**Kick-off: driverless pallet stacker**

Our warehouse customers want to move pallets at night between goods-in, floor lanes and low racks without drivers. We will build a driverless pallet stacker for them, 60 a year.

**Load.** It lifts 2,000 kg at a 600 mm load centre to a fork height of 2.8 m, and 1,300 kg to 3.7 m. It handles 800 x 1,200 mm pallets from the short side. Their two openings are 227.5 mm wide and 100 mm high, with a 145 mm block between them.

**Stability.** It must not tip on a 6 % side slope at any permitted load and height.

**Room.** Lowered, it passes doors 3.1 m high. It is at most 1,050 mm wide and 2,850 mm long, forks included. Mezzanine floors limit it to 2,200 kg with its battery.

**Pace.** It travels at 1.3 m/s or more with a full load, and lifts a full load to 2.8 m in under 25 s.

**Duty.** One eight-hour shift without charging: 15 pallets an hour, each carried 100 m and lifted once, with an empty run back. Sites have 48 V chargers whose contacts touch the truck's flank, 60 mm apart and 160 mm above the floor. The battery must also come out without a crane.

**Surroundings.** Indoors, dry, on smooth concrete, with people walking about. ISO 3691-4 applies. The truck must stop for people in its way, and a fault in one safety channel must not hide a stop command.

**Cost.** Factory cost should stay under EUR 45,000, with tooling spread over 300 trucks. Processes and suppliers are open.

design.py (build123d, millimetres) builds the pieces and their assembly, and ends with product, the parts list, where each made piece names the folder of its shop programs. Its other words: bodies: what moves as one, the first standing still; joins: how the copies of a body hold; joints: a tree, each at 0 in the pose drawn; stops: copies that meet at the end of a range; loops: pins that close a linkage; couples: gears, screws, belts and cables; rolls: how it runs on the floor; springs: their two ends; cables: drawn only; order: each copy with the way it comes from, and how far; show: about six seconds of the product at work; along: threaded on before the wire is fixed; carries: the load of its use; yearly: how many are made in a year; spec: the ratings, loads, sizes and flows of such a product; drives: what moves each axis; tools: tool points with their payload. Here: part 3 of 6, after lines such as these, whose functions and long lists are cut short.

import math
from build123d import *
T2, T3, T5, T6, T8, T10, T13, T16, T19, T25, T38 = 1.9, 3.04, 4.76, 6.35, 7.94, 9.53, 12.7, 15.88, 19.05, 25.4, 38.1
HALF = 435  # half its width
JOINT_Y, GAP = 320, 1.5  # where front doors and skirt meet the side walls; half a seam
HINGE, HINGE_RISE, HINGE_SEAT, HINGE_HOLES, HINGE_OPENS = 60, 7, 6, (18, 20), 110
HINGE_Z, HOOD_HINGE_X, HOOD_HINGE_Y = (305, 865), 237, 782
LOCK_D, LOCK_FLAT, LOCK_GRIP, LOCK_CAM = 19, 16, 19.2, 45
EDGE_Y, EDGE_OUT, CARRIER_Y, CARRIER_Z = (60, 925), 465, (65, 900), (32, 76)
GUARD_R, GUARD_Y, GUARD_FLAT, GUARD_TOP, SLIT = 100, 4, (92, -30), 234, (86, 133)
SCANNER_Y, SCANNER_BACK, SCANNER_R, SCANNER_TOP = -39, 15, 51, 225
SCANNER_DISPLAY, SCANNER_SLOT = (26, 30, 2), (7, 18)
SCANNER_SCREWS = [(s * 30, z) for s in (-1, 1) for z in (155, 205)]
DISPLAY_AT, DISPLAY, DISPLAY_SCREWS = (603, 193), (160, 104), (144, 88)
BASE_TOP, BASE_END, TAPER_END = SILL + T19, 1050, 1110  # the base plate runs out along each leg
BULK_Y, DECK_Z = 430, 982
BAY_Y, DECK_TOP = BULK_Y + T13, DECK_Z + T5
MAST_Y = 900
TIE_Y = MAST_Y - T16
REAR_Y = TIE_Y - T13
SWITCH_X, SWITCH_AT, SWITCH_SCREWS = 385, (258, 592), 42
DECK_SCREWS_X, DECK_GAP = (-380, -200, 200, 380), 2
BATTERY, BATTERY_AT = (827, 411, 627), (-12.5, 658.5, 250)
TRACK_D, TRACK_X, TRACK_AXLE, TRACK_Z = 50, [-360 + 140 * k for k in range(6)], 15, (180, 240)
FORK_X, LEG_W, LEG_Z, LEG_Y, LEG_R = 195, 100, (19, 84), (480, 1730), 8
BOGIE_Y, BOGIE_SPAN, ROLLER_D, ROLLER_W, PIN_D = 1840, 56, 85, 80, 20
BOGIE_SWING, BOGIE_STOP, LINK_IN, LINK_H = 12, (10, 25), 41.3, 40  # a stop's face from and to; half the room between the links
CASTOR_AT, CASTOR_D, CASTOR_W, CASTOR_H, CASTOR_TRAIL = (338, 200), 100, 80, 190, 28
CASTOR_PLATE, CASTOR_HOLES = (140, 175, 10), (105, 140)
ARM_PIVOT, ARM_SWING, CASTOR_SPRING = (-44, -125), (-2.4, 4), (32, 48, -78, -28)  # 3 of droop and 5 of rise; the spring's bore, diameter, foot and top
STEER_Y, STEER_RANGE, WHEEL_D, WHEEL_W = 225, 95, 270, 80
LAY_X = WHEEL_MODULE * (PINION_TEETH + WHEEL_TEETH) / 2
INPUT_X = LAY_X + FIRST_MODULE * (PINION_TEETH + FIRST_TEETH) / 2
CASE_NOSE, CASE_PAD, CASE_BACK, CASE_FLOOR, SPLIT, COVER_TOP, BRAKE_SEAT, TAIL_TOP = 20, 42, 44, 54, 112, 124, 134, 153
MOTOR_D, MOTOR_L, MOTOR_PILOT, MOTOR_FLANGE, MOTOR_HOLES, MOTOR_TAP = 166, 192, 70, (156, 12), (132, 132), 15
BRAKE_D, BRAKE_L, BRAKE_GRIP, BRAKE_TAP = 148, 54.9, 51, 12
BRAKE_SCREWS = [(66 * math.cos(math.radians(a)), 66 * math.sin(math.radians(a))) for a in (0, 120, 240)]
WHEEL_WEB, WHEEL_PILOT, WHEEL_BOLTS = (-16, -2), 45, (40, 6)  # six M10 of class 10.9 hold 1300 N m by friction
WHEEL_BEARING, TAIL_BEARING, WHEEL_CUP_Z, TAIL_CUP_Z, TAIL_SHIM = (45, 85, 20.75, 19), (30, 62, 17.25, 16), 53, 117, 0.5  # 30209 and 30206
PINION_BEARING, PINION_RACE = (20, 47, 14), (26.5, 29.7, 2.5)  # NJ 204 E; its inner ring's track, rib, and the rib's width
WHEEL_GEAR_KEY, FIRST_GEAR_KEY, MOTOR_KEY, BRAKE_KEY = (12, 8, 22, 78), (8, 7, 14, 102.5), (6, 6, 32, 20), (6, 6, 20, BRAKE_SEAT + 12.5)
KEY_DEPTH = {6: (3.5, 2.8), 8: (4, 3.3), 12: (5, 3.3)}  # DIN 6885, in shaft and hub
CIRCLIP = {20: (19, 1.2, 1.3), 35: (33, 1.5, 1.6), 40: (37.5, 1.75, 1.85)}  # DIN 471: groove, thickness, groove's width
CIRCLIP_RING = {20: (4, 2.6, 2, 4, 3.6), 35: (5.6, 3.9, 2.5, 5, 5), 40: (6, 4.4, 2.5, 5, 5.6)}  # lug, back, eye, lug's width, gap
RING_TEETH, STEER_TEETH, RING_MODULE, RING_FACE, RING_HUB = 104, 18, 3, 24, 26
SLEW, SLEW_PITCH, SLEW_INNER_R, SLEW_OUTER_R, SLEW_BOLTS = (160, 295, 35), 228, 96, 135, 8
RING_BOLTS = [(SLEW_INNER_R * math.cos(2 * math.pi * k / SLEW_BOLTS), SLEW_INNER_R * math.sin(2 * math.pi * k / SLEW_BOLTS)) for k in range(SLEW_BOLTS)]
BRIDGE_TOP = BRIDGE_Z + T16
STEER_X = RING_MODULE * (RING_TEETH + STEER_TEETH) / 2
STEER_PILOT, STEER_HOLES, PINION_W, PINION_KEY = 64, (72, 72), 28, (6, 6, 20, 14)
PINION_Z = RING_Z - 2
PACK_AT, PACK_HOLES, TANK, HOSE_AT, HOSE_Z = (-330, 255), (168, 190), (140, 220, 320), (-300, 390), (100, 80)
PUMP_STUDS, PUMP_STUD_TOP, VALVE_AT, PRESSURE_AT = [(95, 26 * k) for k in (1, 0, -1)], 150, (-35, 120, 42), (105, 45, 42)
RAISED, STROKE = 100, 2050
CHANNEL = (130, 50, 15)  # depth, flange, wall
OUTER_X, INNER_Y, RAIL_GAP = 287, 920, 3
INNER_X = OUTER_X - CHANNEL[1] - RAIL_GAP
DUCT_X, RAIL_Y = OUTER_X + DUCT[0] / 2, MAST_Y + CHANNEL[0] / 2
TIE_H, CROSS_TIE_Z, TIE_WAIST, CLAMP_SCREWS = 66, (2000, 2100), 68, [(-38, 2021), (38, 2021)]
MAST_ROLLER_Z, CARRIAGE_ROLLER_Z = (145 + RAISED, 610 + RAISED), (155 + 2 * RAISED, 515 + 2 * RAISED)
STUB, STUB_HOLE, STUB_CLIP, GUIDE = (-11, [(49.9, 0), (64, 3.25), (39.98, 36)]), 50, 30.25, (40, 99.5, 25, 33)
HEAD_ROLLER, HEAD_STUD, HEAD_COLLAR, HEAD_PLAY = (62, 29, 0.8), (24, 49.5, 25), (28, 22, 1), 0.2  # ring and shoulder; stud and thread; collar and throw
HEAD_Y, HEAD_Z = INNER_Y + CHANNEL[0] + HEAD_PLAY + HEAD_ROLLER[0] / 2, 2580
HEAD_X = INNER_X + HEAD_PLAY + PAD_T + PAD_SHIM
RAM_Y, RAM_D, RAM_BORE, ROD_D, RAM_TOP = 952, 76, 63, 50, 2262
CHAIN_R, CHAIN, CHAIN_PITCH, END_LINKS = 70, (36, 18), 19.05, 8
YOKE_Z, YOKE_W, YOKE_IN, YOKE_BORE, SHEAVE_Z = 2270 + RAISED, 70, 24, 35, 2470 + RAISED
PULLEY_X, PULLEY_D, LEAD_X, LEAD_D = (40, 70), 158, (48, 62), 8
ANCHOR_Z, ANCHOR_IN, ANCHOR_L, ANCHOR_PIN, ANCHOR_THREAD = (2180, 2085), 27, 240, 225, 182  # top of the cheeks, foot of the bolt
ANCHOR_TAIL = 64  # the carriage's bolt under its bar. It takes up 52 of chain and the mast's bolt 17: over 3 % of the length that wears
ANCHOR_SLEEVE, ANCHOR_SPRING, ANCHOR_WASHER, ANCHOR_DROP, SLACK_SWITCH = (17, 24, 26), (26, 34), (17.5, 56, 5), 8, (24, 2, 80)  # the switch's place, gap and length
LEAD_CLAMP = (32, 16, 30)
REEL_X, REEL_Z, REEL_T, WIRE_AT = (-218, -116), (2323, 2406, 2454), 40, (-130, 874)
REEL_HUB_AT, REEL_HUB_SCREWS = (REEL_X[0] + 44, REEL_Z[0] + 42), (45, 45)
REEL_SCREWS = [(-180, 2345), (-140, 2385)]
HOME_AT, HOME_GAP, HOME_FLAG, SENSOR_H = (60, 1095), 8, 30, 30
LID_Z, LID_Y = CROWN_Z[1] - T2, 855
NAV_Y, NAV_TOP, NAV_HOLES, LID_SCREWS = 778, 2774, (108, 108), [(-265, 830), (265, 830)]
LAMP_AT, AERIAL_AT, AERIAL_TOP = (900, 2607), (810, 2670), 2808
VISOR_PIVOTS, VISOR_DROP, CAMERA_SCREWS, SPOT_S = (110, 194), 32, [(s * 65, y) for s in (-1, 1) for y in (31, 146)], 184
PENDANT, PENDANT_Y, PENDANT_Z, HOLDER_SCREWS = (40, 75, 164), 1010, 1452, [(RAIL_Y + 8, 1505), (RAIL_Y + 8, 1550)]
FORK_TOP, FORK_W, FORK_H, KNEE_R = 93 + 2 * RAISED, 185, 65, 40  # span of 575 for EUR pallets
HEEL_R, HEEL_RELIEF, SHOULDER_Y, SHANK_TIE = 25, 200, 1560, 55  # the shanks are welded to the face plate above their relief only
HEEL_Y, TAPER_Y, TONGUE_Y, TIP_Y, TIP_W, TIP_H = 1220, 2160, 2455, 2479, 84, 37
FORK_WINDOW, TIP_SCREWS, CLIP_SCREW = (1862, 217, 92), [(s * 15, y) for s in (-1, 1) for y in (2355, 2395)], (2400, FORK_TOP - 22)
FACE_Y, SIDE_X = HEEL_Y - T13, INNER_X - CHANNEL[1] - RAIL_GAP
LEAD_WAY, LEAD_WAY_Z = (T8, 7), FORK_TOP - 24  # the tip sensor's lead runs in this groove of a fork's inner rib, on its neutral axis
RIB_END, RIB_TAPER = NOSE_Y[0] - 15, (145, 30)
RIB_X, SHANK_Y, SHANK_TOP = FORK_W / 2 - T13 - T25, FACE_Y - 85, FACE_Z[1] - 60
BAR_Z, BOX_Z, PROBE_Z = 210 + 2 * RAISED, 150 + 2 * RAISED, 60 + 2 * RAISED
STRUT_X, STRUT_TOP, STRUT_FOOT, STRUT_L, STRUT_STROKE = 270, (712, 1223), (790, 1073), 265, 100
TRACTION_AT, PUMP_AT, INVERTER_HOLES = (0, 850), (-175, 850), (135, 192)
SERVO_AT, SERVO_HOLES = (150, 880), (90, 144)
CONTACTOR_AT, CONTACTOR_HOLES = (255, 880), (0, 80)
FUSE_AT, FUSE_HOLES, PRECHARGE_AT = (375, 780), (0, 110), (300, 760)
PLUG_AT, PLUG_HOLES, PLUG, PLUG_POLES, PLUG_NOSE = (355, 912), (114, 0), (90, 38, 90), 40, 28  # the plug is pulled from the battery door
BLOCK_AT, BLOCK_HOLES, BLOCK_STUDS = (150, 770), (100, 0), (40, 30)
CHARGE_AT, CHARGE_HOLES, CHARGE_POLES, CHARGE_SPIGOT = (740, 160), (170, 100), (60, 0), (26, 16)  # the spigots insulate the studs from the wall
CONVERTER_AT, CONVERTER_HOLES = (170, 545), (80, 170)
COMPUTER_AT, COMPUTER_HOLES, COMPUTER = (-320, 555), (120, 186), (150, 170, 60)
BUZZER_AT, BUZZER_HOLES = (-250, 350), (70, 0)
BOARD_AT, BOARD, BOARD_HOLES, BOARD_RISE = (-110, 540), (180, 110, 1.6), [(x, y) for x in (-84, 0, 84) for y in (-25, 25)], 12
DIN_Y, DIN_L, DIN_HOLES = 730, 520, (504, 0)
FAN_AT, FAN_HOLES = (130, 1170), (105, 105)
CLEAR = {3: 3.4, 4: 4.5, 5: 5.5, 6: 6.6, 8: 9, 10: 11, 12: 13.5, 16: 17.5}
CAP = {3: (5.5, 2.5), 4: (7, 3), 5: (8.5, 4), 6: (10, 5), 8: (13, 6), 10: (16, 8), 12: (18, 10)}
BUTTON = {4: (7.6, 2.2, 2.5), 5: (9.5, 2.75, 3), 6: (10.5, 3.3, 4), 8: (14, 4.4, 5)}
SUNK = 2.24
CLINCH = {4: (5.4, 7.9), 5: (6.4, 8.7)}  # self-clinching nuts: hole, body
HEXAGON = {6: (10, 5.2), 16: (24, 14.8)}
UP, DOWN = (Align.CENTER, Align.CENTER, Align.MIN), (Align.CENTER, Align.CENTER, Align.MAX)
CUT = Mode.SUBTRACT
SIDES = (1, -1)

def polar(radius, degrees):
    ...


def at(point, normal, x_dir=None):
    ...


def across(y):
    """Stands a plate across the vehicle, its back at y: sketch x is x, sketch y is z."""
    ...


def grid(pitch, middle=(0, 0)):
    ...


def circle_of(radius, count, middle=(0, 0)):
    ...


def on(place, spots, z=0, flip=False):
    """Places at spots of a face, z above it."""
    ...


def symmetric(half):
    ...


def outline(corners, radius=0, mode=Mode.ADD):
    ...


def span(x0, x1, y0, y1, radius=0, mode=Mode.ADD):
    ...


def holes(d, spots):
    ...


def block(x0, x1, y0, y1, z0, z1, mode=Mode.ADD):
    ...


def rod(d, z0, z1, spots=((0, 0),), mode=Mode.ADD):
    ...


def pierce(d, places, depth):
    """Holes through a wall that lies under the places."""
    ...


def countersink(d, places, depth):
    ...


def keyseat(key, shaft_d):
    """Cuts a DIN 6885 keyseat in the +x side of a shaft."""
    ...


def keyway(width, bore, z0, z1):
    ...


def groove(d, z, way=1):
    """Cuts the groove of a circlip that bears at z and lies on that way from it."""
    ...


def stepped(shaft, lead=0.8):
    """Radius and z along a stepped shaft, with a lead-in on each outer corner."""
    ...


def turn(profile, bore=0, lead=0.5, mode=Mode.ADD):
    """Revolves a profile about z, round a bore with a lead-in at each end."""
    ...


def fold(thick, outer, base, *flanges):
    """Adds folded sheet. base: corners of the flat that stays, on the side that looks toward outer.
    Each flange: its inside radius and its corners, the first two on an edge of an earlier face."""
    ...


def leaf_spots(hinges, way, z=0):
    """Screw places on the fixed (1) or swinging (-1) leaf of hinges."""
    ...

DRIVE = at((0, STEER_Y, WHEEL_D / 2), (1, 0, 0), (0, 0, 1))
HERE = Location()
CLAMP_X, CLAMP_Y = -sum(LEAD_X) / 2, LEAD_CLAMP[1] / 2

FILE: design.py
def fork_shank():
    """y and z round the end that a fork's bars and ribs share, from under the blade's shoulder over the heel and the upright shank to their lower edge."""
    low, throat, relief = FORK_TOP - FORK_H, HEEL_Y - HEEL_R, FORK_TOP + HEEL_RELIEF
    return [(SHOULDER_Y, FORK_TOP - T6), (SHOULDER_Y, FORK_TOP), (throat, FORK_TOP), (throat, relief - 40), (FACE_Y, relief), (FACE_Y, SHANK_TOP), (FACE_Y - 25, SHANK_TOP),
            (SHANK_Y, FORK_TOP + 120), (SHANK_Y, low + 30), (SHANK_Y + 30, low)]


def make_fork_rib():  # lies against a fork's outer bar
    top, low = FORK_TOP - T6, FORK_TOP - FORK_H
    with BuildPart() as rib:
        with BuildSketch() as side:
            outline([*fork_shank(), (RIB_END - RIB_TAPER[0], low), (RIB_END, top - RIB_TAPER[1]), (RIB_END, top)])
            fillet(side.vertices().sort_by_distance((HEEL_Y - HEEL_R, FORK_TOP))[0], HEEL_R)
        extrude(amount=T25)
    return rib.part


RIB_HOLES = [(FACE_Y - 25, SHANK_TOP - 90), (SHANK_Y + 25, FORK_TOP - 45), (RIB_END - RIB_TAPER[0], FORK_TOP - 45)]  # hold it on the mill, where it bears little


def rib_blank():
    with BuildPart() as rib:
        add(make_fork_rib())
        rod(CLEAR[6], 0, T25, RIB_HOLES, CUT)
    return rib.part


def lead_rib(face):
    """The rib against a fork's inner bar, grooved in the face at that z."""
    wide, deep = LEAD_WAY
    with BuildPart() as rib:
        add(rib_blank())
        block(SHANK_Y - 1, RIB_END + 1, LEAD_WAY_Z - wide / 2, LEAD_WAY_Z + wide / 2, face - deep, face + deep, CUT)
    return rib.part


def make_near_lead_rib():
    return lead_rib(0)


def make_far_lead_rib():
    return lead_rib(T25)


def clip_place(side):
    """On the tapered flank of a fork's bar."""
    slant = (FORK_W - TIP_W) / 2 / (TONGUE_Y - TAPER_Y)
    return at((side * (FORK_W / 2 - slant * (CLIP_SCREW[0] - TAPER_Y)), *CLIP_SCREW), (side, slant, 0))


def fork_bar(side):
    """One side of a fork, in one piece from its shank to the tip."""
    x, tip, top, low = side * FORK_W / 2, side * TIP_W / 2, FORK_TOP - T6, FORK_TOP - FORK_H
    with BuildPart() as bar:
        fold(T13, (side, 0, 0), [(x, y, z) for y, z in [*fork_shank(), (TAPER_Y, low), (TAPER_Y, top)]],
             (KNEE_R, [(x, TAPER_Y, low), (x, TAPER_Y, top), (tip, TONGUE_Y, top), (tip, TONGUE_Y, FORK_TOP - TIP_H - 3)]))
        fillet(bar.edges().filter_by(Axis.X).sort_by_distance((x, HEEL_Y - HEEL_R, FORK_TOP))[0], HEEL_R)
        pierce(5, [clip_place(side)], T13)
    return bar.part


def make_near_fork_bar():
    return fork_bar(1)


def make_far_fork_bar():
    return fork_bar(-1)


def make_fork():  # the blade, welded on its bars from end to end; its tail lies between the ribs, welded along them from below, and passes free under the face plate
    with BuildPart() as fork:
        with BuildSketch():
            outline(symmetric([(RIB_X, SHANK_Y), (RIB_X, SHOULDER_Y), (FORK_W / 2, SHOULDER_Y), (FORK_W / 2, TAPER_Y), (TIP_W / 2, TONGUE_Y)]))
            with Locations((0, FORK_WINDOW[0])):  # the load rollers rise into this window
                RectangleRounded(FORK_WINDOW[2], FORK_WINDOW[1], 6, mode=CUT)
        extrude(amount=-T6)
        countersink(5, on(HERE, TIP_SCREWS), T6)
    return fork.part


# ---------------------------------------------------------------- standard parts


def hexagon(flats, z0, z1, mode=Mode.ADD):
    with BuildSketch(Plane.XY.offset(z0)) as face:
        RegularPolygon(flats / 2, 6, major_radius=False)
    extrude(face.sketch, amount=z1 - z0, mode=mode)


def shank(d, length):
    return [(d / 2 - 0.1 * d, -length), (d / 2, 0.1 * d - length)]


def make_cap_screw(d, length):
    head, key = CAP[d]
    with BuildPart() as screw:
        turn([*shank(d, length), (d / 2, 0), (head / 2, 0), (head / 2, 0.9 * d), (head / 2 - 0.1 * d, d)])
        hexagon(key, 0.45 * d, d, CUT)
    return screw.part


def make_button_screw(d, length):
    head, high, key = BUTTON[d]
    with BuildPart() as screw:
        turn([*shank(d, length), (d / 2, 0), (head / 2, 0), (head / 2, 0.2 * high), (0.4 * head, 0.7 * high), (0.22 * head + 0.3, high)])
        hexagon(key, 0.35 * high, high, CUT)
    return screw.part


def make_sunk_screw(d, length):
    with BuildPart() as screw:
        turn([*shank(d, length), (d / 2, (1 - SUNK) * d / 2), (SUNK * d / 2, 0)])
        hexagon(BUTTON[d][2], -0.4 * d, 0, CUT)
    return screw.part


def make_hex_bolt(d, length):
    with BuildPart() as bolt:
        turn([*shank(d, length), (d / 2, 0)])
        hexagon(HEXAGON[d][0], 0, 0.625 * d)
    return bolt.part


def make_set_screw(d, length):
    with BuildPart() as screw:
        turn([*shank(d, length), (d / 2, 0)])
        hexagon(d / 2, -0.5 * d, 0, CUT)
    return screw.part


def make_nut(d, flats=None, high=None):
    with BuildPart() as nut:
        hexagon(flats or HEXAGON[d][0], 0, high or HEXAGON[d][1])
        rod(d, 0, d, mode=CUT)
    return nut.part


def make_lock_nut(d):  # with a nylon insert
    flats, high = HEXAGON[d]
    with BuildPart() as nut:
        hexagon(flats, 0, high)
        turn([(0.7 * d, high), (0.7 * d, high + 0.15 * d), (0.6 * d, high + 0.3 * d)])
        rod(d, 0, 2 * d, mode=CUT)
    return nut.part


def make_spring_pin(d, length, wall):  # as fitted, its middle on z = 0
    with BuildPart() as pin:
        turn([(d / 2 - wall / 2, -length / 2), (d / 2, wall - length / 2), (d / 2, length / 2 - wall), (d / 2 - wall / 2, length / 2)], d - 2 * wall, 0)
        block(-0.06 * d, 0.06 * d, -d, 0, -length, length, CUT)
    return pin.part


def make_clinch_nut(d):
    hole, body = CLINCH[d]
    with BuildPart() as nut:
        turn([(hole / 2, -0.9), (hole / 2, 0), (body / 2, 0), (body / 2, 2)], d, 0)
    return nut.part


def make_breather():
    with BuildPart() as plug:
        turn([*shank(12, 14), (6, 0), (8, 0), (8, 10), (10, 10), (10, 20)])
        hexagon(17, 0, 6)
    return plug.part


def make_ring(bore, d, width):
    """A washer, bush, bearing ring or dowel."""
    with BuildPart() as ring:
        turn(stepped((0, [(d, width)]), 0.3) if width > 2 else [(d / 2, 0), (d / 2, width)], bore, 0)
    return ring.part


def make_spring(bore, d, length):
    """A coil spring as fitted, drawn as its envelope."""
    with BuildPart() as spring:
        turn([(d / 2, 0), (d / 2, length)], bore, 0)
    return spring.part


def make_circlip(d):
    root, thick, _ = CIRCLIP[d]
    lug, back, eye, wide, gap = CIRCLIP_RING[d]
    inner, off = root / 2, (gap + wide) / 2
    with BuildPart() as clip:
        with BuildSketch() as flat:
            with Locations((0, 0.2 * back)):
                Circle(inner + 0.8 * back)
            with Locations(*[(s * off, -0.6 * inner) for s in SIDES]):
                Rectangle(wide, inner + lug, align=(Align.CENTER, Align.MAX))
            Circle(inner + lug, mode=Mode.INTERSECT)
            Circle(inner, mode=CUT)
            span(-gap / 2, gap / 2, -inner - 2 * lug, 0, mode=CUT)
            fillet(flat.vertices(), 0.15 * back)
            holes(eye, [(s * off, -math.sqrt((inner + lug - eye) ** 2 - off**2)) for s in SIDES])
        extrude(amount=thick)
    return clip.part


def make_key(key):
    with BuildPart() as part:
        with BuildSketch(Plane((0, 0, 0), (0, 0, 1), (1, 0, 0))):
            SlotOverall(key[2], key[0] - 0.02)
        extrude(amount=key[1])
    return part.part


def seated(key, shaft_d):
    return Pos(shaft_d / 2 - KEY_DEPTH[key[0]][0], 0, key[3])


def make_seal(bore, d, width):
    wall = width / 4
    with BuildPart() as seal:
        with BuildSketch(Plane.XZ):
            outline([(bore / 2 + 1, 0), (d / 2, 0), (d / 2, width), (d / 2 - wall, width), (d / 2 - wall, wall), (bore / 2 + wall + 1, wall), (bore / 2 + wall + 1, width - 1),
                     (bore / 2, width - 1), (bore / 2, width - 3)])
        revolve(axis=Axis.Z)
    return seal.part


def make_sealing_cap(d, width):
    with BuildPart() as cap:
        turn(stepped((0, [(d, width)]), 0.5))
        rod(d - 4, 0, width - 2, mode=CUT)
    return cap.part


def make_grommet(hole, wall, lip=3):
    r = hole / 2
    with BuildPart() as grommet:
        turn([(r + lip - 1, -2.5), (r + lip, 0), (r, 0), (r, wall), (r + lip, wall), (r + lip - 1, wall + 2.5)], hole - 7)
    return grommet.part


def make_oval_grommet(long, wide, wall):
    with BuildPart() as grommet:
        for grow, z0, z1, mode in ((4, -2.5, 0, Mode.ADD), (0, 0, wall, Mode.ADD), (4, wall, wall + 2.5, Mode.ADD), (-7, -2.5, wall + 2.5, CUT)):
            with BuildSketch(Plane.XY.offset(z0)):
                SlotOverall(long + grow, wide + grow)
            extrude(amount=z1 - z0, mode=mode)
    return grommet.part


def make_taper_cup(bore, d, width, inner):
    with BuildPart() as cup:
        with BuildSketch(Plane.XZ):
            outline([(0.42 * d, 0), (d / 2 - 1, 0), (d / 2, 1), (d / 2, 0.8 * width), (0.42 * d + 0.2 * width, 0.8 * width)])
        revolve(axis=Axis.Z)
    return cup.part


def make_taper_cone(bore, d, width, inner):  # inner ring with its rollers, drawn as their envelope
    with BuildPart() as cone:
        turn([(0.42 * d + (width - inner) / 4 - 0.04, width - inner), (0.42 * d + 0.2 * width - 0.04, 0.8 * width), (0.35 * d, 0.88 * width), (0.35 * d, width)], bore)
    return cone.part


def make_pinion_bearing_inner():  # its rib lies against the layshaft's shoulder
    (bore, _, width), (track, rib, thick) = PINION_BEARING, PINION_RACE
    with BuildPart() as ring:
        turn(stepped((0, [(track, width - thick), (rib, width)]), 0.5), bore)
    return ring.part


def make_pinion_bearing_outer():  # outer ring with its rollers, drawn as their envelope
    (_, d, width), (track, rib, thick) = PINION_BEARING, PINION_RACE
    with BuildPart() as ring:
        turn(stepped((0, [(d, width)]), 0.5), track + 0.04, 0)
        for z0, z1 in ((0, thick), (width - thick - 0.04, width)):
            rod(rib + 2, z0, z1, mode=CUT)
    return ring.part


def make_guide_inner():
    bore, d, wide, _ = GUIDE
    with BuildPart() as ring:
        turn([(28, 0), (28, 4), (38, 4), (38, wide - 4), (28, wide - 4), (28, wide)], bore)
    return ring.part


def make_guide_outer():
    _, d, inner, wide = GUIDE
    with BuildPart() as ring:
        turn(stepped((0, [(d, wide)]), 1), 66, 0)
        rod(76.08, 3.96, inner - 3.96, mode=CUT)
    return ring.part


def make_head_stud():  # its shoulder on z = 0; inner race, needles and eccentric collar are drawn as one
    (_, wide, shoulder), (d, long, _), (collar, seat_l, throw) = HEAD_ROLLER, HEAD_STUD, HEAD_COLLAR
    back = -wide - 2 * shoulder
    with BuildPart() as stud:
        turn([(19, back), (19, back + 4), (23, back + 4), (23, -4), (19, -4), (19, 0), (d / 2, 0), (d / 2, long - 1), (d / 2 - 1, long)])
        rod(collar - 0.04, 0, seat_l, [(0, -throw)])
        hexagon(14, back, back + 9, CUT)
    return stud.part


def make_head_roller():
    d, wide, shoulder = HEAD_ROLLER
    with BuildPart() as ring:
        turn(stepped((-wide - shoulder, [(d, -shoulder)]), 1), 40, 0)
        rod(46.06, 3.97 - wide - 2 * shoulder, -3.97, mode=CUT)
    return ring.part


def make_hinge_leaf(fixed, opens):
    """One leaf of a black surface hinge; the shoulders beside the knuckle meet when it is fully open."""
    way, shoulder = 1 if fixed else -1, polar(11, 90 - opens / 2)
    pin = at((0, 0, HINGE_RISE), (0, 1, 0))
    knuckles = [(-HINGE / 2, -14.1), (14.1, HINGE / 2)] if fixed else [(-14, 14)]
    others = [(-14.1, 14.1)] if fixed else [(-HINGE, -14), (14, HINGE)]
    with BuildPart() as leaf:
        with BuildSketch():
            span(way * 0.5, way * HINGE / 2, -HINGE / 2, HINGE / 2, 4)
        extrude(amount=HINGE_RISE)
        with BuildSketch(Plane.XZ):
            outline([(0.5 * way, HINGE_RISE - 1), (way * shoulder[0] * 0.2, HINGE_RISE + shoulder[1] * 0.2), (way * shoulder[0], HINGE_RISE + shoulder[1]), (way * 11, HINGE_RISE - 1)])
        extrude(amount=HINGE / 2 - 4, both=True)
        for ends, d, mode in ((others, 2 * HINGE_RISE - 0.2, CUT), (knuckles, 2 * HINGE_RISE - 0.6, Mode.ADD)):
            for a, b in ends:
                with Locations(pin * Pos(0, 0, (a + b) / 2)):
                    Cylinder(d / 2, b - a, mode=mode)
        with Locations(pin):
            Cylinder(3 if fixed else 3.03, HINGE, mode=Mode.ADD if fixed else CUT)
        pierce(6 * SUNK, leaf_spots([HERE], way, HINGE_RISE + 0.1), HINGE_RISE - HINGE_SEAT)
        countersink(6, leaf_spots([HERE], way, HINGE_SEAT), HINGE_SEAT)
    return leaf.part


def make_lock_barrel():
    with BuildPart() as barrel:
        rod(LOCK_D, 0.2 - LOCK_GRIP, 0)
        Box(2 * LOCK_D, LOCK_FLAT, 3 * LOCK_GRIP, mode=Mode.INTERSECT)
        turn([(14, 0), (14, 2), (11.5, 5)])
        rod(13.1, -LOCK_GRIP, 5, mode=CUT)
    return barrel.part


def make_lock_cam():
    with BuildPart() as cam:
        rod(13, -LOCK_GRIP, -1)
        rod(6, -1, 4)
        block(-4.5, 4.5, -1, 1, -1, 4)  # double bit
        with BuildSketch(Plane.XY.offset(-LOCK_GRIP - 3)):
            span(-8, LOCK_CAM, -8, 8, 5)
        extrude(amount=3)
        hexagon(8, -LOCK_GRIP - 6, -LOCK_GRIP - 3)
    return cam.part


STRUT_SHUT = math.dist(STRUT_TOP, STRUT_FOOT)


def strut_eye(z):
    with Locations(at((0, 0, z), (1, 0, 0))):
        Cylinder(8, 10)
        Cylinder(4.05, 10, mode=CUT)


def make_strut_tube():
    with BuildPart() as tube:
        rod(8, 6, 22)
        turn(stepped((22, [(15, STRUT_L - STRUT_STROKE - 23)]), 2))
        rod(6.1, 24, STRUT_L, mode=CUT)
        strut_eye(0)
    return tube.part


def make_strut_rod():
    with BuildPart() as bar:
        rod(6, 26 + STRUT_STROKE - STRUT_L, -6)
        strut_eye(0)
    return bar.part


def make_shoulder_screw():
    with BuildPart() as screw:
        turn([*shank(6, 8), (3, 0), (4, 0), (4, 11), (6.5, 11), (6.5, 16)])
        hexagon(4, 13, 16, CUT)
    return screw.part


# ---------------------------------------------------------------- bought units: wheels and drives


def make_drive_wheel():
    half, rim, (outer, inner) = WHEEL_W / 2, WHEEL_D / 2, WHEEL_WEB
    with BuildPart() as wheel:
        turn([(rim - 34, outer), (rim - 30, -half), (rim - 4, -half), (rim, 4 - half), (rim, half - 4), (rim - 4, half), (rim - 30, half), (rim - 34, inner)], WHEEL_PILOT + 0.02)
        rod(CLEAR[10], outer, inner, circle_of(*WHEEL_BOLTS), CUT)
    return wheel.part

def make_traction_motor():  # housing and stator, its flange on z = 0; the terminals are sunk, so that it draws off under the turntable
    side, thick = MOTOR_FLANGE
    with BuildPart() as motor:
        turn(stepped((-MOTOR_L, [(MOTOR_D, 0), (MOTOR_PILOT, 3)])))
        with BuildSketch():
            RectangleRounded(side, side, 12)
            holes(CLEAR[8], grid(MOTOR_HOLES))
        extrude(amount=-thick)
        rod(86, 22 - MOTOR_L, -26, mode=CUT)
        rod(32.1, -26, 3, mode=CUT)
        rod(20.1, -MOTOR_L, 22 - MOTOR_L, mode=CUT)
        block(MOTOR_D / 2 - 9, MOTOR_D, -MOTOR_D, MOTOR_D, -CASE_PAD - 34, -thick, CUT)
        with Locations(*[at((MOTOR_D / 2 - 9, 0, -CASE_PAD + z), (1, 0, 0)) for z in (-22, 0, 22)]):
            Cylinder(7, 12, align=UP)
        rod(4, -MOTOR_L, 10 - MOTOR_L, grid((0, 70)), CUT)
    return motor.part


def make_traction_rotor():  # with a hollow, keyed shaft
    with BuildPart() as rotor:
        turn(stepped((-MOTOR_L - 20, [(12, -MOTOR_L), (20, 22.1 - MOTOR_L), (30, 36 - MOTOR_L), (85, -42), (40, -26.1), (32, 0)])))
        rod(20, -CASE_PAD - 2, 0, mode=CUT)
        keyway(MOTOR_KEY[0], 20, -CASE_PAD, 0)
    return rotor.part


def make_motor_encoder():
    with BuildPart() as encoder:
        turn(stepped((0, [(58, 28)])))
        with BuildSketch():
            SlotOverall(84, 24, rotation=90)
            holes(CLEAR[4], grid((0, 70)))
        extrude(amount=3)
        rod(13, 0, 22, mode=CUT)
    return encoder.part


def make_brake_body():  # coil, springs and armature plate
    with BuildPart() as brake:
        turn(stepped((10, [(BRAKE_D - 1, 18), (BRAKE_D - 24, 18.3), (BRAKE_D, BRAKE_L - 4), (BRAKE_D - 8, BRAKE_L)]), 0.1), 43, 0)
        rod(11, 0, 19, BRAKE_SCREWS)
        rod(6.4, 0, BRAKE_L, BRAKE_SCREWS, CUT)
        rod(11, BRAKE_GRIP, BRAKE_L, BRAKE_SCREWS, CUT)
    return brake.part


def make_brake_disc():
    with BuildPart() as disc:
        turn([(59.5, 0), (59.5, 10), (21, 10), (21, 25)], 20)
        keyway(BRAKE_KEY[0], 20, 0, 25)
    return disc.part


def make_slew_outer():
    with BuildPart() as ring:
        turn(stepped((0, [(SLEW[1], SLEW[2])])), SLEW_PITCH + 1, 0)
        with Locations((0, 0, SLEW[2] / 2)):
            Torus(SLEW_PITCH / 2, 8.03, mode=CUT)
        rod(10, 0, SLEW[2], circle_of(SLEW_OUTER_R, SLEW_BOLTS), CUT)
    return ring.part


def make_slew_inner():  # with its balls, drawn as their envelope
    with BuildPart() as ring:
        turn(stepped((0, [(SLEW_PITCH - 1, SLEW[2])])), SLEW[0])
        with Locations((0, 0, SLEW[2] / 2)):
            Torus(SLEW_PITCH / 2, 8)
        rod(CLEAR[10], 0, SLEW[2], RING_BOLTS, CUT)
        rod(17.5, SLEW[2] - 11, SLEW[2], RING_BOLTS, CUT)
    return ring.part


def flanged_unit(steps):
    """A steering unit that stands on the bridge, with a pilot that lets its pinion through."""
    with BuildPart() as unit:
        turn(stepped((-T16, [(STEER_PILOT, 0), *steps])))
        with BuildSketch():
            RectangleRounded(90, 90, 8)
            holes(CLEAR[6], grid(STEER_HOLES))
        extrude(amount=10)
        rod(25.06, -T16, 30, mode=CUT)
    return unit.part


def make_steering_motor():
    return flanged_unit([(80, 110), (70, 122), (80, 250), (60, 270)])


def make_steering_encoder():
    return flanged_unit([(50, 45), (58, 100)])


def make_steering_shaft():  # the pinion's underside on z = 0
    with BuildPart() as shaft:
        turn(stepped((-4, [(20, PINION_W), (25, BRIDGE_TOP - PINION_Z + 29.95)])))
        groove(20, 0, -1)
        keyseat(PINION_KEY, 20)
    return shaft.part


def make_load_roller():
    half = ROLLER_W / 2
    with BuildPart() as roller:
        turn(stepped((-half, [(ROLLER_D, half)]), 2), 32, 0)
        for s in SIDES:
            rod(40.06, s * (half - 14.03), s * half, mode=CUT)
    return roller.part


def make_roller_sleeve():  # inner rings of two 6204 bearings with their spacer
    half, end = ROLLER_W / 2, LINK_IN - 0.05
    with BuildPart() as sleeve:
        turn([(14, -end), (14, 1 - half), (20, 1 - half), (20, 14 - half), (14, 14 - half), (14, half - 14), (20, half - 14), (20, half - 1), (14, half - 1), (14, end)], PIN_D)
    return sleeve.part


def make_castor_plate():
    wide, long, thick = CASTOR_PLATE
    with BuildPart() as plate:
        with BuildSketch(Plane.XY.offset(-thick)):
            RectangleRounded(wide, long, 8)
            holes(CLEAR[10], grid(CASTOR_HOLES))
        extrude(amount=thick)
        turn([(34, -22), (34, -17), (24, -17), (24, -thick)])
    return plate.part


ARM_AXLE = (CASTOR_TRAIL, CASTOR_D / 2 - CASTOR_H)


def make_castor_fork():  # the axle's ends run in its slots, which end the arm's swing
    (pivot_y, pivot_z), (_, axle), (bore, _, _, top), half = ARM_PIVOT, ARM_AXLE, CASTOR_SPRING, CASTOR_W / 2 + 8.5
    lie, head = math.degrees(math.atan2(axle - pivot_z, CASTOR_TRAIL - pivot_y)), -CASTOR_PLATE[2] - 0.5
    with BuildPart() as fork:
        with BuildSketch(Plane.YZ):
            outline([(-40, head), (CASTOR_TRAIL + 26, head), (CASTOR_TRAIL + 26, top), (CASTOR_TRAIL + 18, axle - 18), (pivot_y - 16, pivot_z - 18), (pivot_y - 16, pivot_z + 18)], 5)
            holes(16.06, [ARM_PIVOT])
            with BuildLine(mode=Mode.PRIVATE) as swing:
                CenterArc(ARM_PIVOT, math.dist(ARM_PIVOT, ARM_AXLE), lie + ARM_SWING[0], ARM_SWING[1] - ARM_SWING[0])
            SlotArc(swing.edge(), 15.04, mode=CUT)
        extrude(amount=half + 6, both=True)
        block(-half, half, -CASTOR_D, CASTOR_D, -CASTOR_H, top, CUT)
        rod(bore - 2, top - 5, top, [(0, CASTOR_TRAIL)])
        turn([(34.04, -22.04), (34.04, -16.96), (24.04, -16.96), (24.04, -CASTOR_PLATE[2])], mode=CUT)
    return fork.part


def make_castor_arm():  # swings on its pivot, with the spring on its saddle
    (pivot_y, pivot_z), (_, axle), (bore, _, foot, _), half = ARM_PIVOT, ARM_AXLE, CASTOR_SPRING, CASTOR_W / 2 + 2
    with BuildPart() as arm:
        with BuildSketch(Plane.YZ):
            outline([(CASTOR_TRAIL - 28, foot), (CASTOR_TRAIL + 28, foot), (CASTOR_TRAIL + 16, axle - 16), (pivot_y - 14, pivot_z - 14), (pivot_y - 14, pivot_z + 14)], 4)
        extrude(amount=half + 6, both=True)
        block(-half, half, -CASTOR_D, CASTOR_D, -CASTOR_H, foot - 8, CUT)
        rod(bore - 4, foot, foot + 5, [(0, CASTOR_TRAIL)])
        for spot, d in ((ARM_PIVOT, 16), (ARM_AXLE, 15)):
            with Locations(at((0, *spot), (1, 0, 0))):
                Cylinder(d / 2, 2 * half + 26)
    return arm.part


def make_castor_wheel():
    half = CASTOR_W / 2
    with BuildPart() as wheel:
        turn(stepped((-half - 1.9, [(26, -half), (CASTOR_D, half), (26, half + 1.9)]), 2), 15.06)
    return wheel.part


def make_track_roller():
    half = (REAR_Y - BAY_Y) / 2
    with BuildPart() as roller:
        turn(stepped((0.5 - half, [(TRACK_AXLE, T13 + 2 - half), (TRACK_D, half - T13 - 2), (TRACK_AXLE, half - 0.5)])))
    return roller.part


# ---------------------------------------------------------------- bought units: lift


def make_power_pack():  # pump motor on the valve block, pump and filter in the tank
    port_x, port_y = HOSE_AT[0] - PACK_AT[0], HOSE_AT[1] - PACK_AT[1]
    with BuildPart() as pack:
        with BuildSketch():
            RectangleRounded(PACK_HOLES[0] + 22, TANK[1] + 10, 8)
            holes(CLEAR[8], grid(PACK_HOLES))
        extrude(amount=12)
        block(-75, 75, -72, 85, 12, 70)
        with BuildSketch():
            RectangleRounded(*TANK[:2], 10)
        extrude(amount=-TANK[2])
        turn(stepped((70, [(110, 85), (140, 320), (100, 335)]), 4))
        block(55, 110, -42, 42, PUMP_STUD_TOP - 40, PUMP_STUD_TOP - 10)
        rod(14, PUMP_STUD_TOP - 10, PUMP_STUD_TOP, PUMP_STUDS)
        rod(36, 12, 50, [(0, -93)])  # filler and breather
        with Locations(at((VALVE_AT[0], 85, VALVE_AT[2]), (0, 1, 0))):  # lowering valve's coil
            Cylinder(19, 50, align=UP)
        with Locations(*[at((75, s * PRESSURE_AT[1], PRESSURE_AT[2]), (1, 0, 0)) for s in SIDES]):  # pressure sensor; relief and manual lowering valve
            Cylinder(11, PRESSURE_AT[0] - 75, align=UP)
        with Locations(at((port_x, 85, 45), (0, 1, 0))):  # G3/8 elbow
            Cylinder(10, port_y - 85, align=UP)
        rod(24, 20, 57, [(port_x, port_y)])
    return pack.part


RAM_FOOT = 20
PISTON_Z = BASE_TOP + RAM_FOOT + RAISED


def make_ram_barrel():
    long, lug = RAM_TOP - BASE_TOP, CLAMP_SCREWS[0][1] - BASE_TOP
    with BuildPart() as barrel:
        turn(stepped((-15, [(30, 0), (RAM_D, long)])))
        block(-50, 50, MAST_Y - RAM_Y, MAST_Y - RAM_Y + 12, lug - 18, lug + 18)
        block(-18, 18, MAST_Y - RAM_Y, -RAM_BORE / 2, lug - 18, lug + 18)
        with Locations(at((0, -RAM_BORE / 2, HOSE_Z[1] - BASE_TOP), (0, -1, 0))):  # G3/8 port with the burst valve
            Cylinder(13, 18, align=UP)
        rod(RAM_BORE, RAM_FOOT, RAM_FOOT + STROKE + 70, mode=CUT)
        rod(ROD_D + 0.1, RAM_FOOT, long, mode=CUT)
        pierce(8, [at((x, MAST_Y - RAM_Y, lug), (0, 1, 0)) for x, _ in CLAMP_SCREWS], 12)
    return barrel.part


def make_ram_rod():
    long = YOKE_Z - PISTON_Z
    with BuildPart() as bar:
        turn(stepped((0, [(RAM_BORE - 0.1, 70), (ROD_D, long), (24.9, long + 50)])))
    return bar.part


def make_chain_anchor():  # M16 bolt with a clevis for the chain
    with BuildPart() as anchor:
        turn([*shank(16, 0), (8, ANCHOR_THREAD), (11, ANCHOR_L - 52)])
        with BuildSketch(Plane.XY.offset(ANCHOR_L - 52)):
            RectangleRounded(CHAIN[0], 22, 3)
        extrude(amount=52)
        block(-CHAIN[0] / 2 + 6, CHAIN[0] / 2 - 6, -12, 12, ANCHOR_PIN - 10, ANCHOR_L, CUT)
        pierce(8.1, [at((0, 0, ANCHOR_PIN), (1, 0, 0))], CHAIN[0])
    return anchor.part


def make_slack_switch():  # threaded barrel, its face on z = 0
    with BuildPart() as switch:
        turn(stepped((0, [(12, SLACK_SWITCH[2] - 6), (9, SLACK_SWITCH[2])]), 0.5))
    return switch.part


def make_lead_clamp():  # its back on z = 0
    wide, deep, high = LEAD_CLAMP
    with BuildPart() as clamp:
        with BuildSketch():
            RectangleRounded(wide, high, 2)
            holes(CLEAR[5], [(0, 0)])
        extrude(amount=deep)
        ways = [at((x + CLAMP_X, 0, deep / 2), (0, 1, 0)) for x in LEAD_X]
        with Locations(*[way * Pos(0, 0, high / 2) for way in ways]):  # sleeves that keep the leads from kinking
            Cylinder(LEAD_D / 2 + 2, 14, align=UP)
        pierce(LEAD_D, ways, high)
    return clamp.part


def make_chain_end():  # the links that never reach the sheave; the running length is drawn among the cables
    wide, high = CHAIN
    with BuildPart() as chain:
        for k in range(END_LINKS):
            for x, thick in ((-9.6, 4.8), (0, 4.8), (9.6, 4.8)) if k % 2 == 0 else ((-14.4, 4.6), (-4.8, 4.6), (4.8, 4.6), (14.4, 4.6)):
                with BuildSketch(Plane.YZ.offset(x)):
                    with Locations((0, (k + 0.5) * CHAIN_PITCH)):
                        Rectangle(high - 6, CHAIN_PITCH)
                    with Locations((0, k * CHAIN_PITCH), (0, (k + 1) * CHAIN_PITCH)):
                        Circle(high / 2 - 0.2)
                extrude(amount=thick / 2, both=True)
        with Locations(*[at((0, 0, k * CHAIN_PITCH), (1, 0, 0)) for k in range(1, END_LINKS + 1)]):
            Cylinder(4, wide)
        for s in SIDES:
            block(s * 11.95, s * wide, -high, high, -high, ANCHOR_L - ANCHOR_PIN, CUT)
        with Locations(at((0, 0, 0), (1, 0, 0))):
            Cylinder(4, wide)
    return chain.part


def make_wire_reel():
    (x0, x1), (z0, z1, z2) = REEL_X, REEL_Z
    with BuildPart() as reel:
        with BuildSketch():
            outline([(x0, z0), (x1, z0), (x1, z2), (x1 - 20, z2), (x1 - 52, z1), (x0, z1)], 4)
        extrude(amount=REEL_T)
        rod(5, 0, 12, REEL_SCREWS, CUT)
        rod(4, REEL_T - 10, REEL_T, grid(REEL_HUB_SCREWS, REEL_HUB_AT), CUT)
    return reel.part


def make_reel_encoder():
    with BuildPart() as encoder:
        turn(stepped((0, [(74, 6), (54, 44)]), 1))
        rod(48, 43, 44, mode=CUT)  # cover, with two capped sockets
        rod(13, 43, 52, grid((24, 0), (0, 8)))
        rod(CLEAR[4], 0, 6, grid(REEL_HUB_SCREWS), CUT)
        with Locations(at((-27, 0, 30), (1, 0, 0))):
            Cylinder(8, 5, align=UP, mode=CUT)
    return encoder.part


def make_reel_plug():  # M12 plug of the encoder's lead
    with BuildPart() as plug:
        turn(stepped((-5, [(16, 9), (12, 15)]), 0.5))
    return plug.part


# ---------------------------------------------------------------- bought units: sensors and controls


SCANNER_FACE = across(4 - SCANNER_R) * Pos(0, SLIT[1] + 39)


def make_scanner():
    with BuildPart() as scanner:
        rod(2 * SCANNER_R, SLIT[1], SCANNER_TOP)
        block(-SCANNER_R, SCANNER_R, 0, SCANNER_BACK - SCANNER_Y, SLIT[1], SCANNER_TOP)
        with Locations(SCANNER_FACE):
            Box(*SCANNER_DISPLAY[:2], 2 * SCANNER_DISPLAY[2], align=UP, mode=CUT)
        block(-SCANNER_SLOT[0] / 2, SCANNER_SLOT[0] / 2, -SCANNER_R, 3 - SCANNER_R, SLIT[1], SLIT[1] + SCANNER_SLOT[1], CUT)
        with Locations(*on(across(SCANNER_BACK - SCANNER_Y), SCANNER_SCREWS)):
            Cylinder(2.5, 12, align=UP, mode=CUT)
    return scanner.part


def make_scanner_display():
    with BuildPart() as display:
        Box(*SCANNER_DISPLAY, align=UP)
    return display.part


def make_scanner_optics():
    with BuildPart() as optics:
        turn([(38, SLIT[0] - 6), (42, SLIT[0]), (48, SLIT[1])])
    return optics.part


def make_nav_base():
    with BuildPart() as base:
        with BuildSketch():
            RectangleRounded(126, 126, 8)
        extrude(amount=-56)
        rod(96, 0, T16)
        rod(5, -14, 0, grid(NAV_HOLES), CUT)
    return base.part


def make_nav_window():
    with BuildPart() as window:
        turn([(38, 0), (35, NAV_TOP - LID_Z - 14)])
    return window.part


def make_nav_cap():
    with BuildPart() as cap:
        turn([(46, 0), (46, 5), (37, 11), (18, 14)])
    return cap.part


def make_camera():
    with BuildPart() as camera:
        block(-84, 84, 3, 160, -T3 - 52, -T3)
        fillet(camera.edges().filter_by(Axis.Y), 4)
        block(-42, 42, 3, 5, -T3 - 36, -T3 - 16, CUT)
        rod(5, -T3 - 12, -T3, CAMERA_SCREWS, CUT)
    return camera.part


def make_camera_glass():
    with BuildPart() as glass:
        Box(84, 2, 20)
    return glass.part


def make_spot_lamp():  # its face on y = 0, its stem on z = 0
    with BuildPart() as lamp:
        with BuildSketch(Plane.XZ):
            span(-65, 65, 46, 161, 16)
        extrude(amount=-46)
        chamfer(lamp.faces().sort_by(Axis.Y)[-1].edges(), 6)
        with BuildSketch(Plane.XZ):
            span(-57, 57, 54, 153, 10)
        extrude(amount=-3, mode=CUT)
        block(-18, 18, 12, 32, 0, 47)
        with BuildSketch(Plane((0, 22, 28), (0, 1, 0), (1, 0, 0))):  # head and nut of the bolt that it is aimed on
            RegularPolygon(6.5, 6, major_radius=False)
        extrude(amount=24, both=True)
        rod(5, 0, 12, grid((22, 0), (0, 22)), CUT)
    return lamp.part


def make_spot_glass():
    with BuildPart() as glass:
        with BuildSketch(Plane.XZ):
            span(-57, 57, 54, 153, 10)
        extrude(amount=-3)
    return glass.part


def button(head, behind=40):
    """A control for a 22.3 hole: its head's profile, the M22 neck and the contact block."""
    turn([(10, -behind), (10, -14), (11, -14), (11, 0), *head])


def make_push_button(d=30):
    with BuildPart() as part:
        button([(d / 2, 0), (d / 2, 7), (d / 2 - 3, 8), (d / 2 - 3, 11)])
    return part.part


def make_selector():
    with BuildPart() as part:
        button([(15, 0), (15, 8), (12, 10)])
        block(-3.5, 3.5, -13, 13, 10, 25)
    return part.part


def make_key_switch():
    with BuildPart() as part:
        button([(15, 0), (15, 12), (11, 15)])
        with BuildSketch(Plane.YZ):
            span(-11, 11, 14, 40, 5)
        extrude(amount=2, both=True)
    return part.part


def make_service_socket():
    with BuildPart() as part:
        button([(17, 0), (17, 4), (13, 5), (13, 12)])
        rod(18, 4, 12, mode=CUT)
    return part.part


def make_stop_button():
    with BuildPart() as part:
        button([(14.75, 0), (14.75, 11), (11, 12), (11, 20), (20, 21), (20, 33), (15, 39)], 47)
    return part.part


def make_amber_lamp():
    with BuildPart() as lamp:
        button([(33, 0), (33, 14), (31, 14), (31, 22)], 22)
        with Locations((0, 0, 22)):
            Sphere(31, arc_size1=0, align=UP)
    return lamp.part


def make_aerial():  # elbow foot and whip; x points up
    high = AERIAL_TOP - AERIAL_AT[1]
    with BuildPart() as aerial:
        button([(13, 0), (13, 3), (7, 4), (7, 19)], 20)
        with Locations(at((0, 0, 13), (1, 0, 0))):
            Cone(6, 2.5, high, align=UP)
    return aerial.part


def make_display():
    wide, high = DISPLAY
    with BuildPart() as display:
        with BuildSketch():
            RectangleRounded(wide, high, 4)
        extrude(amount=7)
        block(16 - wide / 2, wide / 2 - 16, 11 - high / 2, high / 2 - 11, -36, 0)
        block(-50, 50, -24, 38, 6, 7, CUT)
        rod(3, 0, 6, grid(DISPLAY_SCREWS), CUT)
    return display.part


def make_display_screen():
    with BuildPart() as screen:
        block(-50, 50, -24, 38, 6, 7)
    return screen.part


def make_isolator():
    with BuildPart() as switch:
        turn(stepped((-62, [(60, 0), (105, 7), (50, 14)])))
        with BuildSketch(Plane.XY.offset(14)):
            SlotOverall(100, 18, rotation=90)
        extrude(amount=22)
        rod(14, -76, -62, grid((0, 36)))
        rod(CLEAR[5], 0, 7, circle_of(SWITCH_SCREWS, 4), CUT)
    return switch.part


def make_pendant():  # its back on z = 0
    deep, wide, high = PENDANT
    with BuildPart() as pendant:
        with BuildSketch():
            span(-wide / 2, wide / 2, 0, high, 8)
        extrude(amount=deep - 2)
        chamfer(pendant.faces().sort_by(Axis.Z)[0].edges(), 3.5)
        with Locations(at((0, 0, deep / 2), (0, -1, 0))):
            Cone(8, 5, 50, align=UP)
    return pendant.part


def make_pendant_keys():
    deep, wide, high = PENDANT
    with BuildPart() as keys:
        with BuildSketch(Plane.XY.offset(deep - 2)):
            span(4 - wide / 2, wide / 2 - 4, 6, high - 6, 5)
        extrude(amount=2)
        rod(19, deep, deep + 7, [(s * 17, 26 + 28 * k) for s in SIDES for k in range(5)])
    return keys.part


def make_safety_edge():
    with BuildPart() as edge:
        with BuildSketch(Plane.XZ.offset(-EDGE_Y[0])) as section:
            span(0, EDGE_OUT - HALF - T3, -11, 11)
            fillet(section.vertices().group_by(Axis.X)[-1], 7)
        extrude(amount=EDGE_Y[0] - EDGE_Y[1])
    return edge.part


def make_hood_seal():  # drawn free; the inner edge of the shut hood squeezes it by a third
    with BuildPart() as seal:
        block(-T6 / 2, T6 / 2, JOINT_Y + GAP, HOOD_HINGE_Y, 0, 4)
    return seal.part


def make_deck_seal():  # shuts the battery's room off from the hood; drawn free, the wall squeezes it by a third
    with BuildPart() as seal:
        block(0, 1.5 * DECK_GAP, BULK_Y, TIE_Y, -T5 / 2, T5 / 2)
    return seal.part


def make_tip_sensor():
    with BuildPart() as sensor:
        block(-24, 24, TIP_SCREWS[0][1] - 15, TONGUE_Y + 2, 2 - TIP_H, -T6)
        rod(5, -T6 - 12, -T6, TIP_SCREWS, CUT)
    return sensor.part


def make_tip_bumper():  # bright, with the sensor's eye in its nose
    with BuildPart() as bumper:
        with BuildSketch(Plane.YZ) as side:
            span(TONGUE_Y + 2, TIP_Y, -TIP_H, -1)
            fillet(side.vertices().group_by(Axis.X)[-1], 11)
        extrude(amount=TIP_W / 2 - 4, both=True)
        pierce(10, [at((0, TIP_Y, -(TIP_H + 1) / 2), (0, 1, 0))], TIP_Y - TONGUE_Y)
    return bumper.part


# ---------------------------------------------------------------- bought units: supply and electronics


def footed(pattern, d, thick, margin, body):
    """A case of the size body on a foot that is screwed down."""
    with BuildSketch() as foot:
        RectangleRounded(max(pattern[0] + 2 * margin, body[0]), max(pattern[1] + 2 * margin, body[1]), 3)
        holes(CLEAR[d], grid(pattern))
    extrude(foot.sketch, amount=thick)
    with BuildSketch() as case:
        RectangleRounded(body[0] - 2, body[1] - 2, 4)
    extrude(case.sketch, amount=body[2])


STUDS = [(28 * k, -65) for k in range(-2, 3)]  # U, V, W, minus, plus


def make_inverter():
    with BuildPart() as inverter:
        footed(INVERTER_HOLES, 6, 12, 10, (152, 172, 60))
        rod(17, 60, 75, STUDS)
        block(-32, 32, 48, 72, 60, 75)
    return inverter.part


def make_steering_drive():
    with BuildPart() as drive:
        footed(SERVO_HOLES, 5, 6, 8, (106, 128, 46))
        block(-42, 42, -56, -38, 46, 58)
        block(-25, 25, 38, 56, 46, 58)
    return drive.part


MAIN_ROWS, CHARGE_ROWS = (-12,), (-18, 4)  # a pair of studs for each pole


def make_contactor(rows):
    with BuildPart() as contactor:
        footed(CONTACTOR_HOLES, 5, 4, 8, (62, 62, 70))
        rod(14, 70, 85, [spot for row in rows for spot in grid((36, 0), (0, row))])
        block(-8, 8, 14, 26, 70, 80)
    return contactor.part


def make_precharge():
    with BuildPart() as unit:
        footed(CONTACTOR_HOLES, 5, 4, 8, (50, 62, 40))
        rod(9, 40, 50, grid((0, 36), (-12, 0)))
        block(6, 20, -8, 8, 40, 48)
    return unit.part


def make_fuse():
    with BuildPart() as fuse:
        footed(FUSE_HOLES, 5, 10, 8, (40, 92, 30))
        rod(14, 30, 45, grid((0, 64)))
        block(-11, 11, -18, 18, 30, 40)
    return fuse.part


def make_battery_socket():  # passes the bulkhead, and its flange seals the opening
    wide, high, _ = PLUG
    with BuildPart() as socket:
        footed(PLUG_HOLES, 5, 6, 8, (wide + 2, high + 18, 56))
        with BuildSketch():
            RectangleRounded(wide, high, 4)
        extrude(amount=-T13 - 30)
        block(4 - wide / 2, wide / 2 - 4, 4 - high / 2, high / 2 - 4, -T13 - 30, -T13, CUT)
    return socket.part


def make_battery_plug():  # its shoulder on z = 0
    wide, high, long = PLUG
    with BuildPart() as plug:
        with BuildSketch():
            RectangleRounded(wide, high, 4)
        extrude(amount=long)
        block(4.1 - wide / 2, wide / 2 - 4.1, 4.1 - high / 2, high / 2 - 4.1, -PLUG_NOSE, 0)
        for s in SIDES:  # grips
            block(s * (wide / 2 - 6), s * wide, -high, high, 20, long - 20, CUT)
    return plug.part


def make_fuse_block():
    with BuildPart() as fuses:
        footed(BLOCK_HOLES, 5, 6, 8, (82, 50, 25))
        rod(9, 25, 35, grid(BLOCK_STUDS))
    return fuses.part


def make_converter():
    with BuildPart() as converter:
        footed(CONVERTER_HOLES, 5, 3, 8, (102, 152, 40))
        for k in range(-3, 4):
            block(13 * k - 1.5, 13 * k + 1.5, -70, 70, 40, 52)
    return converter.part


def make_computer():
    wide, long, high = COMPUTER
    with BuildPart() as computer:
        footed(COMPUTER_HOLES, 5, 3, 8, (wide, long, high - 12))
        for k in range(-5, 6):
            block(13 * k - 1.5, 13 * k + 1.5, 6 - long / 2, long / 2 - 6, high - 12, high)
    return computer.part


def make_buzzer():
    with BuildPart() as buzzer:
        footed(BUZZER_HOLES, 5, 3, 7, (54, 54, 30))
        rod(12, 24, 30, mode=CUT)
    return buzzer.part


def make_block_sensor():
    with BuildPart() as sensor:
        footed((0, 44), 5, 6, 6, (30, 32, SENSOR_H))
    return sensor.part


def make_junction_box():
    with BuildPart() as box:
        footed((0, 80), 5, 4, 7, (152, 64, 45))
    return box.part


def make_charge_plate():
    with BuildPart() as plate:
        footed(CHARGE_HOLES, 6, 10, 12, (150, 110, 14))
        rod(CHARGE_SPIGOT[0], -CHARGE_SPIGOT[1], 0, grid(CHARGE_POLES))
        rod(10, -CHARGE_SPIGOT[1], 14, grid(CHARGE_POLES), CUT)
    return plate.part


def make_charge_contact():
    with BuildPart() as contact:
        with BuildSketch(Plane.XY.offset(14)):
            RectangleRounded(40, 90, 6)
        extrude(amount=5)
        rod(10, -CHARGE_SPIGOT[1] - 18, 14)
        hexagon(15, -CHARGE_SPIGOT[1] - 7, -CHARGE_SPIGOT[1])
    return contact.part


def make_din_rail():  # EN 60715 top hat, 35 x 7.5
    with BuildPart() as rail:
        with BuildSketch(Plane.YZ):
            outline(symmetric([(13.5, 0), (13.5, 6.5), (17.5, 6.5), (17.5, 7.5), (12.5, 7.5), (12.5, 1)]))
        extrude(amount=DIN_L / 2, both=True)
        rod(CLEAR[5], 0, 1, grid(DIN_HOLES), CUT)
    return rail.part


def make_rail_unit(wide, deep, high, poles):
    """A unit that clips on the rail, with two rows of plug-in terminals."""
    with BuildPart() as unit:
        block(-wide / 2, wide / 2, -deep / 2, deep / 2, 4, high)
        block(-wide, wide, -17.5, 17.5, 6.5, 7.5, CUT)
        block(-wide, wide, -16.9, 16.9, 4, 7, CUT)
        with Locations(*[((k + 0.5 - poles / 2) * wide / poles, s * (deep / 2 - 12), high) for k in range(poles) for s in SIDES]):
            Box(0.6 * wide / poles, 10, 4, mode=CUT)
    return unit.part


def make_fan():
    with BuildPart() as fan:
        with BuildSketch():
            RectangleRounded(120, 120, 6)
            Circle(57, mode=CUT)
            Circle(22)
            with PolarLocations(38, 7):
                Rectangle(42, 9, rotation=15)
            holes(CLEAR[4], grid(FAN_HOLES))
        extrude(amount=25)
    return fan.part


def make_standoff():
    with BuildPart() as standoff:
        hexagon(5.5, 0, BOARD_RISE)
        rod(3, -4.5, 0)
        rod(3, BOARD_RISE - 7, BOARD_RISE, mode=CUT)
    return standoff.part


POSTS = [(PLUG_AT[0] - 170 - s * PLUG_POLES / 2, 625) for s in SIDES]  # plus and minus


def make_battery():
    long, wide, high = BATTERY
    with BuildPart() as battery:
        Box(long, wide, high, align=UP)
        block(6 - long / 2, long / 2 - 6, 6 - wide / 2, wide / 2 - 6, high - 25, high, CUT)
        with Locations((0, 0, high - 25)):
            with GridLocations(203, 66, 4, 6):
                Box(196, 62, 12, align=UP)
                Cylinder(15, 22, align=UP)
        rod(22, high - 25, high + 28, [(x - BATTERY_AT[0], y - BATTERY_AT[1]) for x, y in POSTS])
    return battery.part


# ---------------------------------------------------------------- where the copies stand

LAY, INPUT = DRIVE * Pos(LAY_X, 0), DRIVE * Pos(INPUT_X, 0)
FLIP = Rot(180, 0, 0)
WHEEL_SEAT, TAIL_SEAT = DRIVE * Pos(0, 0, WHEEL_CUP_Z) * FLIP, DRIVE * Pos(0, 0, TAIL_CUP_Z)
WALL, DECK = across(BULK_Y), Pos(0, 0, DECK_TOP)
PINIONS = [Pos(s * STEER_X, STEER_Y, PINION_Z) * Rot(0, 0, 180 / STEER_TEETH) for s in SIDES]
CASTORS = [Pos(s * CASTOR_AT[0], CASTOR_AT[1], CASTOR_H) for s in SIDES]
CASTOR_PIVOTS, CASTOR_AXLES = ([castor * at((0, *spot), (1, 0, 0)) for castor in CASTORS] for spot in (ARM_PIVOT, ARM_AXLE))
CASTOR_SPRINGS = [castor * Pos(0, CASTOR_TRAIL, CASTOR_SPRING[2]) for castor in CASTORS]
BOGIES = [at((s * FORK_X, BOGIE_Y, ROLLER_D / 2), (1, 0, 0), (0, 1, 0)) for s in SIDES]
BOGIE_ENDS = [BOGIES[0], BOGIES[1] * FLIP]  # z looks away from the truck's middle
ROLLERS = [bogie * Pos(e * BOGIE_SPAN, 0) for bogie in BOGIES for e in SIDES]
STUBS = [at((s * x, y, z), (s, 0, 0)) for x, y, levels in ((INNER_X, RAIL_Y, MAST_ROLLER_Z), (SIDE_X, INNER_Y + CHANNEL[0] / 2, CARRIAGE_ROLLER_Z)) for s in SIDES for z in levels]
HEADS = [at((s * HEAD_X, HEAD_Y, HEAD_Z), (s, 0, 0), (0, s, 0)) for s in SIDES]
SHEAVE_ENDS = [at((0, RAM_Y, SHEAVE_Z), (s, 0, 0)) for s in SIDES]
ANCHORS = [Pos(0, RAM_Y - CHAIN_R, ANCHOR_Z[1]), Pos(0, RAM_Y + CHAIN_R, BAR_Z - ANCHOR_TAIL)]
SLEEVE_SEAT = Pos(0, RAM_Y + CHAIN_R, BAR_Z - ANCHOR_SLEEVE[2])
ANCHOR_NUTS = [*(Pos(0, RAM_Y - CHAIN_R, ANCHOR_Z[0] + z) for z in (T19, -HEXAGON[16][1], -2 * HEXAGON[16][1])),
               *(SLEEVE_SEAT * Pos(0, 0, -ANCHOR_WASHER[2] - k * HEXAGON[16][1]) for k in (1, 2))]
